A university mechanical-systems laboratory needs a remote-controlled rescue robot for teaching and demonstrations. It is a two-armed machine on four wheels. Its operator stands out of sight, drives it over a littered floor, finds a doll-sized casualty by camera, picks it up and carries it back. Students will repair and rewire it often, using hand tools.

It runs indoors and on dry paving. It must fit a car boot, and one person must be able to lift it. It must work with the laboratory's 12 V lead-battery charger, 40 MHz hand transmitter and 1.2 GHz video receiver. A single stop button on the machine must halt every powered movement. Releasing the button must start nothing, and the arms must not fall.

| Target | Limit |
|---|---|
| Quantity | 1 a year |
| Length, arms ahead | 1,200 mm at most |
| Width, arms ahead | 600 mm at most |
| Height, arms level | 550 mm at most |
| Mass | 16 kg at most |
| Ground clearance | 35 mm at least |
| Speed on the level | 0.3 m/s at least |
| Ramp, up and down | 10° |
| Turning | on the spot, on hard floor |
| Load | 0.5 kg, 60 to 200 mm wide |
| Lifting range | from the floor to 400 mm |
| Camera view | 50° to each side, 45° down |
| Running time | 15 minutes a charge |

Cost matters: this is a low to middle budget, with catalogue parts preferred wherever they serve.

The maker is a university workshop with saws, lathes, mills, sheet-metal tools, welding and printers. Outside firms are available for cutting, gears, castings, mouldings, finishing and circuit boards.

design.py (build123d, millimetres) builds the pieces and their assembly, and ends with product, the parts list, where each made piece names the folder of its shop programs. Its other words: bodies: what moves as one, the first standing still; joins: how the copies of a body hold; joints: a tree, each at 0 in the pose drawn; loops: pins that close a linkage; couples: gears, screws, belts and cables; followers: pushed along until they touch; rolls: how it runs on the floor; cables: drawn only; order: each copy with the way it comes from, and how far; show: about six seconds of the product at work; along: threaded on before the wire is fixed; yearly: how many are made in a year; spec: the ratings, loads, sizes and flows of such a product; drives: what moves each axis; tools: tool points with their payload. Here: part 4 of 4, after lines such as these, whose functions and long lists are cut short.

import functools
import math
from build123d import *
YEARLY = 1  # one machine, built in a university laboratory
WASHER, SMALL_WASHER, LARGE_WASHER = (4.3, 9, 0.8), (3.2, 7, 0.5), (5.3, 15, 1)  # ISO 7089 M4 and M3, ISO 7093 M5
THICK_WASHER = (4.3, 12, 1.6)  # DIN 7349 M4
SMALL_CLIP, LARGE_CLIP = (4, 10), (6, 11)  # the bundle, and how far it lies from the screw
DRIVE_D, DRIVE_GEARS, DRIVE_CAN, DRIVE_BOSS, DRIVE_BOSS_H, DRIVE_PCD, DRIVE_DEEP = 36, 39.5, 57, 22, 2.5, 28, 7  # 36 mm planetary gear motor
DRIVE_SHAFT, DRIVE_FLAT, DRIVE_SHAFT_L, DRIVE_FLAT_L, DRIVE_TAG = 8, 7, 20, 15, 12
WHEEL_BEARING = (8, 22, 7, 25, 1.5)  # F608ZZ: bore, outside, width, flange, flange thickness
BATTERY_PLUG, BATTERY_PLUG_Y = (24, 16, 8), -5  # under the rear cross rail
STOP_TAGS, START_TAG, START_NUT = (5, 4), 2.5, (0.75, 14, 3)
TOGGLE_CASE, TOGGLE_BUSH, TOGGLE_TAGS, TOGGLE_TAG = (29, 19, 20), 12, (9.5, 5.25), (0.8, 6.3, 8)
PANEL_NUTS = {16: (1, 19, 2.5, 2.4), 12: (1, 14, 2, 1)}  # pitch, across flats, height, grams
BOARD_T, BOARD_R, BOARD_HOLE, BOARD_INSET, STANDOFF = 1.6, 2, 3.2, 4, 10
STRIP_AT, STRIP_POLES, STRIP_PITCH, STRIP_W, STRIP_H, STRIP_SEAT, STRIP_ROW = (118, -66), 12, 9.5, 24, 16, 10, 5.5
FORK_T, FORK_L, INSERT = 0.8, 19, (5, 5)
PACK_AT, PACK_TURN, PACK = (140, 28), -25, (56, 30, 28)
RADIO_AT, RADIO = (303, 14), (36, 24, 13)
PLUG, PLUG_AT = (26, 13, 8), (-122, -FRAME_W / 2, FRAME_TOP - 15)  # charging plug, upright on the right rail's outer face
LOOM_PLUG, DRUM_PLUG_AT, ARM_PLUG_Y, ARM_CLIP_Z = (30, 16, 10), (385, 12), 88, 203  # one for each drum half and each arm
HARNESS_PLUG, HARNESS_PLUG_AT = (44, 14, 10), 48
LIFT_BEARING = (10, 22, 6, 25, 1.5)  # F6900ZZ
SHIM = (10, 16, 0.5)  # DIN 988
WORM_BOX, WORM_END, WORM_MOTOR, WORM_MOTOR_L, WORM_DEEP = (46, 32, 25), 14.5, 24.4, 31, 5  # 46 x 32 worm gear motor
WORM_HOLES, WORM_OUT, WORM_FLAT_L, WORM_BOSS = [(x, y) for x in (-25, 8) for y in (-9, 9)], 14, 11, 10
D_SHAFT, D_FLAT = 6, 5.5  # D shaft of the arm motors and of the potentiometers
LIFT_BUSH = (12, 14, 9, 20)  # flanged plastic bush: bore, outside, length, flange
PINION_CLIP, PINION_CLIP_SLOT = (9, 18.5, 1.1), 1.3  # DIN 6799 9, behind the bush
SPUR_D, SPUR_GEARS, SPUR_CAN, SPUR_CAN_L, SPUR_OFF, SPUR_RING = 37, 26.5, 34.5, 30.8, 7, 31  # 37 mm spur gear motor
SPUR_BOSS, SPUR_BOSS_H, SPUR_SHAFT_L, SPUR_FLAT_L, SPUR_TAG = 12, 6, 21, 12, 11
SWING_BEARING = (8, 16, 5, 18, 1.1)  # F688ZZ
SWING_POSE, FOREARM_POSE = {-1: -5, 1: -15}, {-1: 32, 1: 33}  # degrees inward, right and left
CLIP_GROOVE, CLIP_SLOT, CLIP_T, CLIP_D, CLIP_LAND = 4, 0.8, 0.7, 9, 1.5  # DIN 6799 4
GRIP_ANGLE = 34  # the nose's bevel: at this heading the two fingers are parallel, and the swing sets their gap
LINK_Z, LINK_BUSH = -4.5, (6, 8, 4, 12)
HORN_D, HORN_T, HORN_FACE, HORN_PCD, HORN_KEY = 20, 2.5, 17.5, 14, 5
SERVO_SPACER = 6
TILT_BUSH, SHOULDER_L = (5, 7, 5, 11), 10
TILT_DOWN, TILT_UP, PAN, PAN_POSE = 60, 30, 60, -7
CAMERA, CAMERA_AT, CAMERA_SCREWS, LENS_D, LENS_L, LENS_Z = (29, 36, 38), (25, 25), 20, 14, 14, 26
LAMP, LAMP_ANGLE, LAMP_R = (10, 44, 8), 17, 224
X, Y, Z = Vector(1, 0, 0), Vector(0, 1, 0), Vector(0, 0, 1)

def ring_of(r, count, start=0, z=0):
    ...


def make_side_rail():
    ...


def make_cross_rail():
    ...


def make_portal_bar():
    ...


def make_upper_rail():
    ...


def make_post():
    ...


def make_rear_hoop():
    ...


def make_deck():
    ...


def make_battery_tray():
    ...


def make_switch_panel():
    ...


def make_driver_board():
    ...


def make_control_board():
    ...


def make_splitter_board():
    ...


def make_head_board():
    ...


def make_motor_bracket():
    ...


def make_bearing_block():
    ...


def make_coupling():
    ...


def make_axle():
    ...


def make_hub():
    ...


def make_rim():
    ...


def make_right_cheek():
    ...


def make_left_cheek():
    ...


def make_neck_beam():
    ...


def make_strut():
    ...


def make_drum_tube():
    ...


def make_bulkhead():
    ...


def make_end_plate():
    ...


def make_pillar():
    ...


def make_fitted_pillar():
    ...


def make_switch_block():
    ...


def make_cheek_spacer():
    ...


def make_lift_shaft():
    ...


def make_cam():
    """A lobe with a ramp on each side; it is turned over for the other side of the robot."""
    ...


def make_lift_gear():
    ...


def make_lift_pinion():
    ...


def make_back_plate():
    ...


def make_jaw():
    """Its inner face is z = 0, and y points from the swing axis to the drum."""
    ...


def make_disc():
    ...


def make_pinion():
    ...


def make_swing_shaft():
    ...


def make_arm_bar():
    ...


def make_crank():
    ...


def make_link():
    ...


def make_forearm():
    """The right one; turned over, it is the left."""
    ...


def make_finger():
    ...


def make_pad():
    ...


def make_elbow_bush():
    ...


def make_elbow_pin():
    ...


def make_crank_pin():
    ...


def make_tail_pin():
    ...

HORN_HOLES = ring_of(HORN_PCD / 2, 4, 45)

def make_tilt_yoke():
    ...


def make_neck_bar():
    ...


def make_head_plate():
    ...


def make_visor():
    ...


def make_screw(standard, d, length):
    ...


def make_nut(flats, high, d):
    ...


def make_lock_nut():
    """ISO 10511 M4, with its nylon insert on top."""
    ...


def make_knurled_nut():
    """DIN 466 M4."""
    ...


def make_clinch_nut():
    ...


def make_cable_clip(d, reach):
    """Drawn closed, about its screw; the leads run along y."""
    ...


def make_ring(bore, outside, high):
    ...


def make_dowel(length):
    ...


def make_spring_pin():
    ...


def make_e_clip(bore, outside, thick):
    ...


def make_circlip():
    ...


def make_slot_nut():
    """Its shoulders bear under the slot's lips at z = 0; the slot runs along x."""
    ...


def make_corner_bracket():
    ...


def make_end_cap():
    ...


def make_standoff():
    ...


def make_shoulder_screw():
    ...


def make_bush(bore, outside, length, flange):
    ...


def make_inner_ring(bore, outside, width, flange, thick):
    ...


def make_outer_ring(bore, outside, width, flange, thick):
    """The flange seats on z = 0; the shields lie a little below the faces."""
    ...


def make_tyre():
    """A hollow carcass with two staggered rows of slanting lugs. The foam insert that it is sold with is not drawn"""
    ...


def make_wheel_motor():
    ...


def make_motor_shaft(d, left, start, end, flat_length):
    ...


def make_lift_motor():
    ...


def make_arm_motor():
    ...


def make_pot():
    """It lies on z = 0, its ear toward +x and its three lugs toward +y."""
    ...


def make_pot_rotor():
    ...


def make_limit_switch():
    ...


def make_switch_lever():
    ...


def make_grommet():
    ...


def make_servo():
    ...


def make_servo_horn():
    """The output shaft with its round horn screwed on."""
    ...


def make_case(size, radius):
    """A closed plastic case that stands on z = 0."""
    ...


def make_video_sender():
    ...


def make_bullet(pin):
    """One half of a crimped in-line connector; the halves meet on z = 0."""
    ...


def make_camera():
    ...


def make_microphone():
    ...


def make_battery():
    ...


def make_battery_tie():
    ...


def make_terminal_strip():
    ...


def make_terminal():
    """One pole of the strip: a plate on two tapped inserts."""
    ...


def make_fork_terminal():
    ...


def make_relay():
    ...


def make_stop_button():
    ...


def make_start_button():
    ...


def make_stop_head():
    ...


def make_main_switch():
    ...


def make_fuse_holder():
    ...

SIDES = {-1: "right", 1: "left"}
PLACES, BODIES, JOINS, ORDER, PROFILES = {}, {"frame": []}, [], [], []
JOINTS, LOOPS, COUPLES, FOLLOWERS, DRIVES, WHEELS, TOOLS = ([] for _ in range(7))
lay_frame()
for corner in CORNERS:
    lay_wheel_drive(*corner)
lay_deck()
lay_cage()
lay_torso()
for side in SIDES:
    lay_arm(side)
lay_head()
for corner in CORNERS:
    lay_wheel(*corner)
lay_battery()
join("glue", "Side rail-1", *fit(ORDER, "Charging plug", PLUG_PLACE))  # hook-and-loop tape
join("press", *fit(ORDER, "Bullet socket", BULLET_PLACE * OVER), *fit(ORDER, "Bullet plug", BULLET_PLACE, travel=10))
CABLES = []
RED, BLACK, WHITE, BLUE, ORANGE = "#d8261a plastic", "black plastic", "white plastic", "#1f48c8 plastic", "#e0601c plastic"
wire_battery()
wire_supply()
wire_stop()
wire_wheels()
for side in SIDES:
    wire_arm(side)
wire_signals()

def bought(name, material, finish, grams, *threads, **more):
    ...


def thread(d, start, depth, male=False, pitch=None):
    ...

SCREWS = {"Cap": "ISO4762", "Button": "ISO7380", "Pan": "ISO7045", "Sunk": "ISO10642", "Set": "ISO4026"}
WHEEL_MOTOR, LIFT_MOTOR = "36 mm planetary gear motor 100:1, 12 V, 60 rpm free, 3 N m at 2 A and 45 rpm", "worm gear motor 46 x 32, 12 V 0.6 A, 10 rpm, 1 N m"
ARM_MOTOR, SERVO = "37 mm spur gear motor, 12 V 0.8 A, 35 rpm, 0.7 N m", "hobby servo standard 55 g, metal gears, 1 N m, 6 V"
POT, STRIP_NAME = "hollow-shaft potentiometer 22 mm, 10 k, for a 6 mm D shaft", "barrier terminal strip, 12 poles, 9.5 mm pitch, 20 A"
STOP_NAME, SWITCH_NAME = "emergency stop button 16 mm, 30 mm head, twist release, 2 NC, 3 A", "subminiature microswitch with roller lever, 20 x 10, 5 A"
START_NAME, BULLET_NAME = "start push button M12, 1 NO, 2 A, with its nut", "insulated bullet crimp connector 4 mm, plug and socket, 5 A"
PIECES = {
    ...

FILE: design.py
    **{name: {"bought": f"{SCREWS[name.split()[0]]} {name.split()[-1]}", "finish": "zinc steel"} for name in PLACES if " screw M" in name},
    "Lock nut M4": {"bought": "ISO10511 M4"}, "Clinch nut": {"bought": "CLINCH M3"}, "Knurled nut M4": {"bought": "DIN466 M4"},
    "Washer M4": {"bought": "ISO7089 M4"}, "Washer M3": {"bought": "ISO7089 M3"}, "E-clip": {"bought": "DIN6799 4"}, "Pinion clip": {"bought": "DIN6799 9"},
    "Dowel": {"bought": "ISO2338 4x12"}, "Stop pin": {"bought": "ISO2338 4x10"},
    "Thick washer M4": bought("thick washer DIN 7349 M4, 12 x 1.6, zinc steel", "mild steel", "zinc steel", 1.2),
    "Large washer M5": bought("large washer ISO7093 M5, 15 x 1, zinc steel", "mild steel", "zinc steel", 1.2),
    **{name: bought(f"nylon P-clip {size[0]} mm, 10 wide, M4, black", "PA6", "black plastic", grams, flexible=True)
       for name, size, grams in (("Cable clip", SMALL_CLIP, 0.5), ("Loom clip", LARGE_CLIP, 0.65))},
    "Slot nut": bought("hammer nut for profile 20, slot 6, M4, steel", "steel", "zinc steel", 1.2, thread(4, Z * 1.3, 4.4)),
    "Corner bracket": bought("die-cast corner bracket 20 x 20 x 17 for profile 20", "aluminium", "aluminium", 7),
    "End cap": bought("end cap for profile 20 x 20", "PA6", "light grey plastic", 1),
    "Standoff": bought("brass board standoff M3 x 10, male-female", "brass", "brass", 2.2, thread(3, Z * STANDOFF, 6), thread(3, Z * 0, 6, True)),
    "Servo spacer": bought("aluminium round spacer M3 x 6, plain, outside 6", "aluminium", "aluminium", 0.3),
    "Shoulder screw": bought("shoulder screw 5 x 10, M4, 12.9", "steel", "blackened steel", 4, thread(4, Z * -2, 6, True)),
    "Spring pin": bought("slotted spring pin ISO 8752 3 x 16, heavy duty", "spring steel", "blackened steel", 0.53, flexible=True),
    "Circlip": bought("shaft circlip DIN 471 10 x 1, groove 9.6 x 1.1", "spring steel", "blackened steel", 0.43, flexible=True),

    "Shim": bought("shim ring 10 x 16 x 0.5, steel, DIN 988", "steel", "steel", 0.5),
    **{name: bought("flanged plain bush {} x {} x {}, flange {}, plastic".format(*size), "plastic", "dark grey plastic", grams)
       for name, size, grams in (("Pinion bush", LIFT_BUSH, 0.8), ("Link bush", LINK_BUSH, 0.2), ("Tilt bush", TILT_BUSH, 0.2))},
    **{f"{name} bearing {ring} ring": bought("flanged ball bearing {}, {} x {} x {}".format(kind, *size), "steel", "steel", round(grams * share, 1))
       for name, kind, size, grams in (("Wheel", "F608ZZ", WHEEL_BEARING, 14), ("Lift", "F6900ZZ", LIFT_BEARING, 11), ("Swing", "F688ZZ", SWING_BEARING, 4.5))
       for ring, share in (("outer", 0.75), ("inner", 0.25))},
    **{f"Panel nut M{d}": bought(f"thin panel nut M{d}x{pitch}, hexagon {flats}, {high} thick, brass", "brass", "chrome", grams, thread(d, Z * high, high, pitch=pitch))
       for d, (pitch, flats, high, grams) in PANEL_NUTS.items()},
    "Tyre": bought("model monster truck tyre 165 x 108, chevron tread, bead 70, with firm foam insert", "rubber", "black rubber", 300),
    "Wheel motor": bought(WHEEL_MOTOR, "steel", "zinc steel", 397, *(thread(3, p, DRIVE_DEEP) for p in ring_of(DRIVE_PCD / 2, 4, 45))),
    "Wheel motor shaft": bought(WHEEL_MOTOR, "steel", "steel", 11),
    "Lift motor": bought(LIFT_MOTOR, "zinc", "zinc steel", 147, *(thread(3, p, WORM_DEEP) for p in WORM_HOLES)),
    "Lift motor shaft": bought(LIFT_MOTOR, "steel", "steel", 8.6),
    "Arm motor": bought(ARM_MOTOR, "steel", "#8d8a86 paint", 170, *(thread(3, p - Y * SPUR_OFF, 3) for p in ring_of(SPUR_RING / 2, 6, 30))),
    "Arm motor shaft": bought(ARM_MOTOR, "steel", "steel", 7),
    **{f"{joint} servo": bought(SERVO, "PA6", "black plastic", 51) for joint in ("Tilt", "Pan")},
    **{f"{joint} servo horn": bought(SERVO, "aluminium", "aluminium", 4, *(thread(3, p + Z * HORN_FACE, HORN_T) for p in HORN_HOLES)) for joint in ("Tilt", "Pan")},
    "Potentiometer": bought(POT, "PBT", "zinc steel", 5), "Potentiometer rotor": bought(POT, "acetal", "#2a55b4 plastic", 0.6),
    "Limit switch": bought(SWITCH_NAME, "PBT", "black plastic", 1.6), "Switch lever": bought(SWITCH_NAME, "stainless steel 301", "stainless steel", 0.25),
    "Grommet": bought("rubber grommet for a 12 mm hole, 12 x 8, 2 mm panel", "rubber", "black rubber", 0.95, flexible=True),
    "Battery": bought("sealed lead battery 12 V 3.2 Ah, 134 x 67 x 60", "ABS", "black plastic", 1300),
    "Battery tie": bought("releasable cable tie 4.8 x 370, nylon, 220 N", "PA6", "black plastic", 2, flexible=True),
    "Logic pack": bought("NiMH receiver battery pack 6 V 2000 mAh, 5 cells, with 5 A thermal fuse", "PVC", "#1f48c8 plastic", 135),
    "Terminal strip": bought(STRIP_NAME, "PA6", "black plastic", 40), "Terminal": bought(STRIP_NAME, "brass", "brass", 2.3, *(thread(3, Y * s * STRIP_ROW, INSERT[1]) for s in SIDES)),
    **{f"{colour} fork terminal": bought(f"bare fork crimp terminal 2Y-3 for 1 to 2.6 mm2, with a {colour.lower()} slip-on cap", "copper", finish, 0.8)
       for colour, finish in (("Red", RED), ("Yellow", "#f0c418 plastic"), ("Blue", BLUE))},
    "Relay": bought("automotive relay 12 V 30 A, 1 NO, with coil resistor and fixing tab", "PA6", "black plastic", 32),
    "Receiver": bought("radio control receiver 40 MHz, 12 channels on one pulse train, with wire aerial, 4.8 to 6 V", "ABS", "dark grey plastic", 16),
    "Stop button": bought(STOP_NAME, "PA6", "black plastic", 12, thread(16, Z * 0, 9.5, True, PANEL_NUTS[16][0])),
    "Stop button head": bought(STOP_NAME, "PA6", "#d8261a plastic", 5),
    "Start button": bought(START_NAME, "stainless steel 304", "stainless steel", 5.8, thread(12, Z * 0, 12, True, START_NUT[0])),
    "Start button nut": bought(START_NAME, "brass", "chrome", 1.1, thread(12, Z * START_NUT[2], START_NUT[2], pitch=START_NUT[0])),
    "Main switch": bought("panel toggle switch, M12 bush, two-pole changeover, 10 A", "brass", "chrome", 30, thread(12, Z * TOGGLE_BUSH, TOGGLE_BUSH, True, PANEL_NUTS[12][0])),
    **{name: bought(f"panel fuse holder M12, 16 A, with {amps} A slow fuse 5 x 20", "bakelite", "black plastic", 9, thread(12, Z * 0, 11, True, PANEL_NUTS[12][0]))
       for name, amps in (("Main fuse", 16), ("Small fuse", 2))},
    "Harness plug": bought("in-line connector, 3 poles, keyed, 5 A", "PA6", "black plastic", 7),
    "Loom plug": bought("in-line connector, 10 poles, keyed, 3 A", "PA6", "black plastic", 6),
    "Battery plug": bought("in-line battery connector, 2 poles, keyed and shrouded, 30 A", "PA6", "black plastic", 7),
    "Bullet socket": bought(BULLET_NAME, "PVC", RED, 0.6), "Bullet plug": bought(BULLET_NAME, "PVC", BLUE, 0.6),
    "Camera": bought("colour video camera module 36 x 38, 5 V 0.6 W", "ABS", "black plastic", 35, *(thread(3, (0, s * CAMERA_SCREWS / 2, 6), 6) for s in SIDES)),
    "Lamp": bought("white LED lamp bar 5 V 0.3 W", "PC", "light grey plastic", 4),
    "Video sender": bought("video transmitter module 1.2 GHz with whip aerial, 5 V 0.5 W", "FR4", "#3f6a34 plastic", 8),
    "Microphone": bought("electret microphone 5 mm on a wire boom, M3 stud, 3 V", "steel", "black plastic", 4, thread(3, Z * 0, 4, True)),
    "Charging plug": bought("keyed three-pole charging socket, in line, 5 A", "PA6", "white plastic", 5),
}


def both(**moves):
    """A move of both arms, by the angles that they reach from straight ahead."""
    pose = {"lift": {-1: 0, 1: 0}, "swing": SWING_POSE, "crank": FOREARM_POSE}
    return {f"{SIDES[s]} {joint}": angle - pose[joint][s] for joint, angle in moves.items() for s in SIDES}


SHOW = [{"move": {"roll": 200, "pan": 35, "tilt": -15, **both(swing=-40, crank=10, lift=10)}, "seconds": 1.3},  # drives up and looks round
        {"move": {"roll": 320, "pan": -PAN_POSE, "tilt": -45, **both(swing=-30, crank=28, lift=-37)}, "seconds": 1.2},  # lowers the open tongs to 10 mm above the floor
        {"move": both(swing=0.5, crank=GRIP_ANGLE), "seconds": 1},  # closes the pads, parallel, on a doll 75 mm wide
        {"move": {"tilt": 0, **both(lift=35)}, "seconds": 1.5},  # lifts
        {"move": {"roll": 0, "pan": -25}, "seconds": 1.3}]  # backs away


def placed(name, piece):
    return [place * piece for place in PLACES[name]]


if __name__ == "__main__":
    assembly = Compound(children=[
        *placed("Side rail", make_side_rail()),  # Side rail
        *placed("Cross rail", make_cross_rail()),  # Cross rail
        *placed("Corner bracket", make_corner_bracket()),  # Corner bracket
        *placed("Slot nut", make_slot_nut()),  # Slot nut
        *placed("Motor bracket", make_motor_bracket()),  # Motor bracket
        *placed("Wheel motor", make_wheel_motor()),  # Wheel motor
        *placed("Coupling", make_coupling()),  # Coupling
        *placed("Bearing block", make_bearing_block()),  # Bearing block
        *placed("Axle", make_axle()),  # Axle
        *placed("Hub", make_hub()),  # Hub
        *placed("Spring pin", make_spring_pin()),  # Spring pin
        *placed("Battery tray", make_battery_tray()),  # Battery tray
        *placed("Battery", make_battery()),  # Battery
        *placed("Battery tie", make_battery_tie()),  # Battery tie
        *placed("Deck", make_deck()),  # Deck
        *placed("Clinch nut", make_clinch_nut()),  # Clinch nut
        *placed("Grommet", make_grommet()),  # Grommet
        *placed("Cable clip", make_cable_clip(*SMALL_CLIP)),  # Cable clip
        *placed("Loom clip", make_cable_clip(*LARGE_CLIP)),  # Loom clip
        *placed("Standoff", make_standoff()),  # Standoff
        *placed("Driver board", make_driver_board()),  # Driver board
        *placed("Control board", make_control_board()),  # Control board
        *placed("Splitter board", make_splitter_board()),  # Splitter board
        *placed("Terminal strip", make_terminal_strip()),  # Terminal strip
        *placed("Terminal", make_terminal()),  # Terminal
        *placed("Red fork terminal", make_fork_terminal()),  # Red fork terminal
        *placed("Yellow fork terminal", make_fork_terminal()),  # Yellow fork terminal
        *placed("Blue fork terminal", make_fork_terminal()),  # Blue fork terminal
        *placed("Relay", make_relay()),  # Relay
        *placed("Switch panel", make_switch_panel()),  # Switch panel
        *placed("Stop button", make_stop_button()),  # Stop button
        *placed("Start button", make_start_button()),  # Start button
        *placed("Main switch", make_main_switch()),  # Main switch
        *placed("Post", make_post()),  # Post
        *placed("End cap", make_end_cap()),  # End cap
        *placed("Portal bar", make_portal_bar()),  # Portal bar
        *placed("Upper rail", make_upper_rail()),  # Upper rail
        *placed("Rear hoop", make_rear_hoop()),  # Rear hoop
        *placed("Bulkhead", make_bulkhead()),  # Bulkhead
        *placed("Pillar", make_pillar()),  # Pillar
        *placed("Fitted pillar", make_fitted_pillar()),  # Fitted pillar
        *placed("Switch block", make_switch_block()),  # Switch block
        *placed("Lift motor", make_lift_motor()),  # Lift motor
        *placed("Limit switch", make_limit_switch()),  # Limit switch
        *placed("Switch lever", make_switch_lever()),  # Switch lever
        *placed("End plate", make_end_plate()),  # End plate
        *placed("Lift shaft", make_lift_shaft()),  # Lift shaft
        *placed("Cam", make_cam()),  # Cam
        *placed("Lift pinion", make_lift_pinion()),  # Lift pinion
        *placed("Right cheek", make_right_cheek()),  # Right cheek
        *placed("Drum tube", make_drum_tube()),  # Drum tube
        *placed("Neck beam", make_neck_beam()),  # Neck beam
        *placed("Left cheek", make_left_cheek()),  # Left cheek
        *placed("Cheek spacer", make_cheek_spacer()),  # Cheek spacer
        *placed("Strut", make_strut()),  # Strut
        *placed("Lift gear", make_lift_gear()),  # Lift gear
        *placed("Back plate", make_back_plate()),  # Back plate
        *placed("Jaw", make_jaw()),  # Jaw
        *placed("Arm motor", make_arm_motor()),  # Arm motor
        *placed("Pinion", make_pinion()),  # Pinion
        *placed("Swing shaft", make_swing_shaft()),  # Swing shaft
        *placed("Arm bar", make_arm_bar()),  # Arm bar
        *placed("Disc", make_disc()),  # Disc
        *placed("Forearm", make_forearm()),  # Forearm
        *placed("Elbow bush", make_elbow_bush()),  # Elbow bush
        *placed("Elbow pin", make_elbow_pin()),  # Elbow pin
        *placed("Finger", make_finger()),  # Finger
        *placed("Pad", make_pad()),  # Pad
        *placed("Tail pin", make_tail_pin()),  # Tail pin
        *placed("Crank", make_crank()),  # Crank
        *placed("Crank pin", make_crank_pin()),  # Crank pin
        *placed("Link", make_link()),  # Link
        *placed("Circlip", make_circlip()),  # Circlip
        *placed("Head plate", make_head_plate()),  # Head plate
        *placed("Visor", make_visor()),  # Visor
        *placed("Camera", make_camera()),  # Camera
        *placed("Head board", make_head_board()),  # Head board
        *placed("Microphone", make_microphone()),  # Microphone
        *placed("Tilt yoke", make_tilt_yoke()),  # Tilt yoke
        *placed("Neck bar", make_neck_bar()),  # Neck bar
        *placed("Shoulder screw", make_shoulder_screw()),  # Shoulder screw
        *placed("Rim", make_rim()),  # Rim
        *placed("Tyre", make_tyre()),  # Tyre
        *placed("Wheel motor shaft", make_motor_shaft(DRIVE_SHAFT, DRIVE_FLAT, 0.1 - DRIVE_DEEP, DRIVE_SHAFT_L, DRIVE_FLAT_L)),  # Wheel motor shaft
        *placed("Wheel bearing outer ring", make_outer_ring(*WHEEL_BEARING)),  # Wheel bearing outer ring
        *placed("Wheel bearing inner ring", make_inner_ring(*WHEEL_BEARING)),  # Wheel bearing inner ring
        *placed("Washer M4", make_ring(*WASHER)),  # Washer M4
        *placed("Logic pack", make_case(PACK, 7)),  # Logic pack
        *placed("Receiver", make_case(RADIO, 2)),  # Receiver
        *placed("Stop button head", make_stop_head()),  # Stop button head
        *placed("Panel nut M16", make_nut(*PANEL_NUTS[16][1:3], 16)),  # Panel nut M16
        *placed("Panel nut M12", make_nut(*PANEL_NUTS[12][1:3], 12)),  # Panel nut M12
        *placed("Start button nut", make_nut(*START_NUT[1:], 12)),  # Start button nut
        *placed("Knurled nut M4", make_knurled_nut()),  # Knurled nut M4
        *placed("Main fuse", make_fuse_holder()),  # Main fuse
        *placed("Small fuse", make_fuse_holder()),  # Small fuse
        *placed("Large washer M5", make_ring(*LARGE_WASHER)),  # Large washer M5
        *placed("Thick washer M4", make_ring(*THICK_WASHER)),  # Thick washer M4
        *placed("Lift motor shaft", make_motor_shaft(D_SHAFT, D_FLAT, 3.1 - WORM_BOX[2], WORM_OUT, WORM_FLAT_L)),  # Lift motor shaft
        *placed("Potentiometer", make_pot()),  # Potentiometer
        *placed("Potentiometer rotor", make_pot_rotor()),  # Potentiometer rotor
        *placed("Lift bearing outer ring", make_outer_ring(*LIFT_BEARING)),  # Lift bearing outer ring
        *placed("Lift bearing inner ring", make_inner_ring(*LIFT_BEARING)),  # Lift bearing inner ring
        *placed("Pinion bush", make_bush(*LIFT_BUSH)),  # Pinion bush
        *placed("Shim", make_ring(*SHIM)),  # Shim
        *placed("Dowel", make_dowel(12)),  # Dowel
        *placed("Harness plug", make_case(HARNESS_PLUG, 2)),  # Harness plug
        *placed("Loom plug", make_case(LOOM_PLUG, 1)),  # Loom plug
        *placed("Battery plug", make_case(BATTERY_PLUG, 1)),  # Battery plug
        *placed("Bullet socket", make_bullet(pin=False)),  # Bullet socket
        *placed("Bullet plug", make_bullet(pin=True)),  # Bullet plug
        *placed("Stop pin", make_dowel(10)),  # Stop pin
        *placed("Swing bearing outer ring", make_outer_ring(*SWING_BEARING)),  # Swing bearing outer ring
        *placed("Swing bearing inner ring", make_inner_ring(*SWING_BEARING)),  # Swing bearing inner ring
        *placed("Arm motor shaft", make_motor_shaft(D_SHAFT, D_FLAT, 0.1 - SPUR_BOSS_H, SPUR_SHAFT_L, SPUR_FLAT_L)),  # Arm motor shaft
        *placed("Lock nut M4", make_lock_nut()),  # Lock nut M4
        *placed("Link bush", make_bush(*LINK_BUSH)),  # Link bush
        *placed("E-clip", make_e_clip(CLIP_GROOVE, CLIP_D, CLIP_T)),  # E-clip
        *placed("Pinion clip", make_e_clip(*PINION_CLIP)),  # Pinion clip
        *placed("Servo spacer", make_ring(3.2, 6, SERVO_SPACER)),  # Servo spacer
        *placed("Tilt servo", make_servo()),  # Tilt servo
        *placed("Tilt servo horn", make_servo_horn()),  # Tilt servo horn
        *placed("Washer M3", make_ring(*SMALL_WASHER)),  # Washer M3
        *placed("Pan servo", make_servo()),  # Pan servo
        *placed("Pan servo horn", make_servo_horn()),  # Pan servo horn
        *placed("Lamp", make_case(LAMP, 2)),  # Lamp
        *placed("Tilt bush", make_bush(*TILT_BUSH)),  # Tilt bush
        *placed("Video sender", make_video_sender()),  # Video sender
        *placed("Charging plug", make_case(PLUG, 2)),  # Charging plug
        *placed("Button screw M2.5x6", make_screw("ISO7380", 2.5, 6)),  # Button screw M2.5x6
        *placed("Button screw M3x5", make_screw("ISO7380", 3, 5)),  # Button screw M3x5
        *placed("Button screw M3x6", make_screw("ISO7380", 3, 6)),  # Button screw M3x6
        *placed("Button screw M3x8", make_screw("ISO7380", 3, 8)),  # Button screw M3x8
        *placed("Button screw M3x10", make_screw("ISO7380", 3, 10)),  # Button screw M3x10
        *placed("Button screw M3x12", make_screw("ISO7380", 3, 12)),  # Button screw M3x12
        *placed("Button screw M4x6", make_screw("ISO7380", 4, 6)),  # Button screw M4x6
        *placed("Button screw M4x8", make_screw("ISO7380", 4, 8)),  # Button screw M4x8
        *placed("Button screw M4x10", make_screw("ISO7380", 4, 10)),  # Button screw M4x10
        *placed("Button screw M4x12", make_screw("ISO7380", 4, 12)),  # Button screw M4x12
        *placed("Button screw M5x30", make_screw("ISO7380", 5, 30)),  # Button screw M5x30
        *placed("Cap screw M2x10", make_screw("ISO4762", 2, 10)),  # Cap screw M2x10
        *placed("Cap screw M3x5", make_screw("ISO4762", 3, 5)),  # Cap screw M3x5
        *placed("Cap screw M3x6", make_screw("ISO4762", 3, 6)),  # Cap screw M3x6
        *placed("Cap screw M3x8", make_screw("ISO4762", 3, 8)),  # Cap screw M3x8
        *placed("Cap screw M3x10", make_screw("ISO4762", 3, 10)),  # Cap screw M3x10
        *placed("Cap screw M3x12", make_screw("ISO4762", 3, 12)),  # Cap screw M3x12
        *placed("Cap screw M3x14", make_screw("ISO4762", 3, 14)),  # Cap screw M3x14
        *placed("Cap screw M4x6", make_screw("ISO4762", 4, 6)),  # Cap screw M4x6
        *placed("Cap screw M4x8", make_screw("ISO4762", 4, 8)),  # Cap screw M4x8
        *placed("Cap screw M4x12", make_screw("ISO4762", 4, 12)),  # Cap screw M4x12
        *placed("Cap screw M4x50", make_screw("ISO4762", 4, 50)),  # Cap screw M4x50
        *placed("Pan screw M3x5", make_screw("ISO7045", 3, 5)),  # Pan screw M3x5
        *placed("Set screw M3x4", make_screw("ISO4026", 3, 4)),  # Set screw M3x4
        *placed("Set screw M4x5", make_screw("ISO4026", 4, 5)),  # Set screw M4x5
        *placed("Set screw M4x16", make_screw("ISO4026", 4, 16)),  # Set screw M4x16
        *placed("Sunk screw M3x8", make_screw("ISO10642", 3, 8)),  # Sunk screw M3x8
    ])

product = {
    "name": "Two-armed rescue robot on four truck tyres", "yearly": YEARLY, "pieces": PIECES, "bodies": BODIES, "joins": JOINS,
    "joints": JOINTS, "loops": LOOPS, "couples": COUPLES, "followers": FOLLOWERS, "drives": DRIVES, "tools": TOOLS,
    "rolls": {"along": [1, 0, 0], "wheels": WHEELS}, "cables": CABLES, "order": ORDER, "show": SHOW,
    "spec": {"grams": 13000, "volts": 12},
}
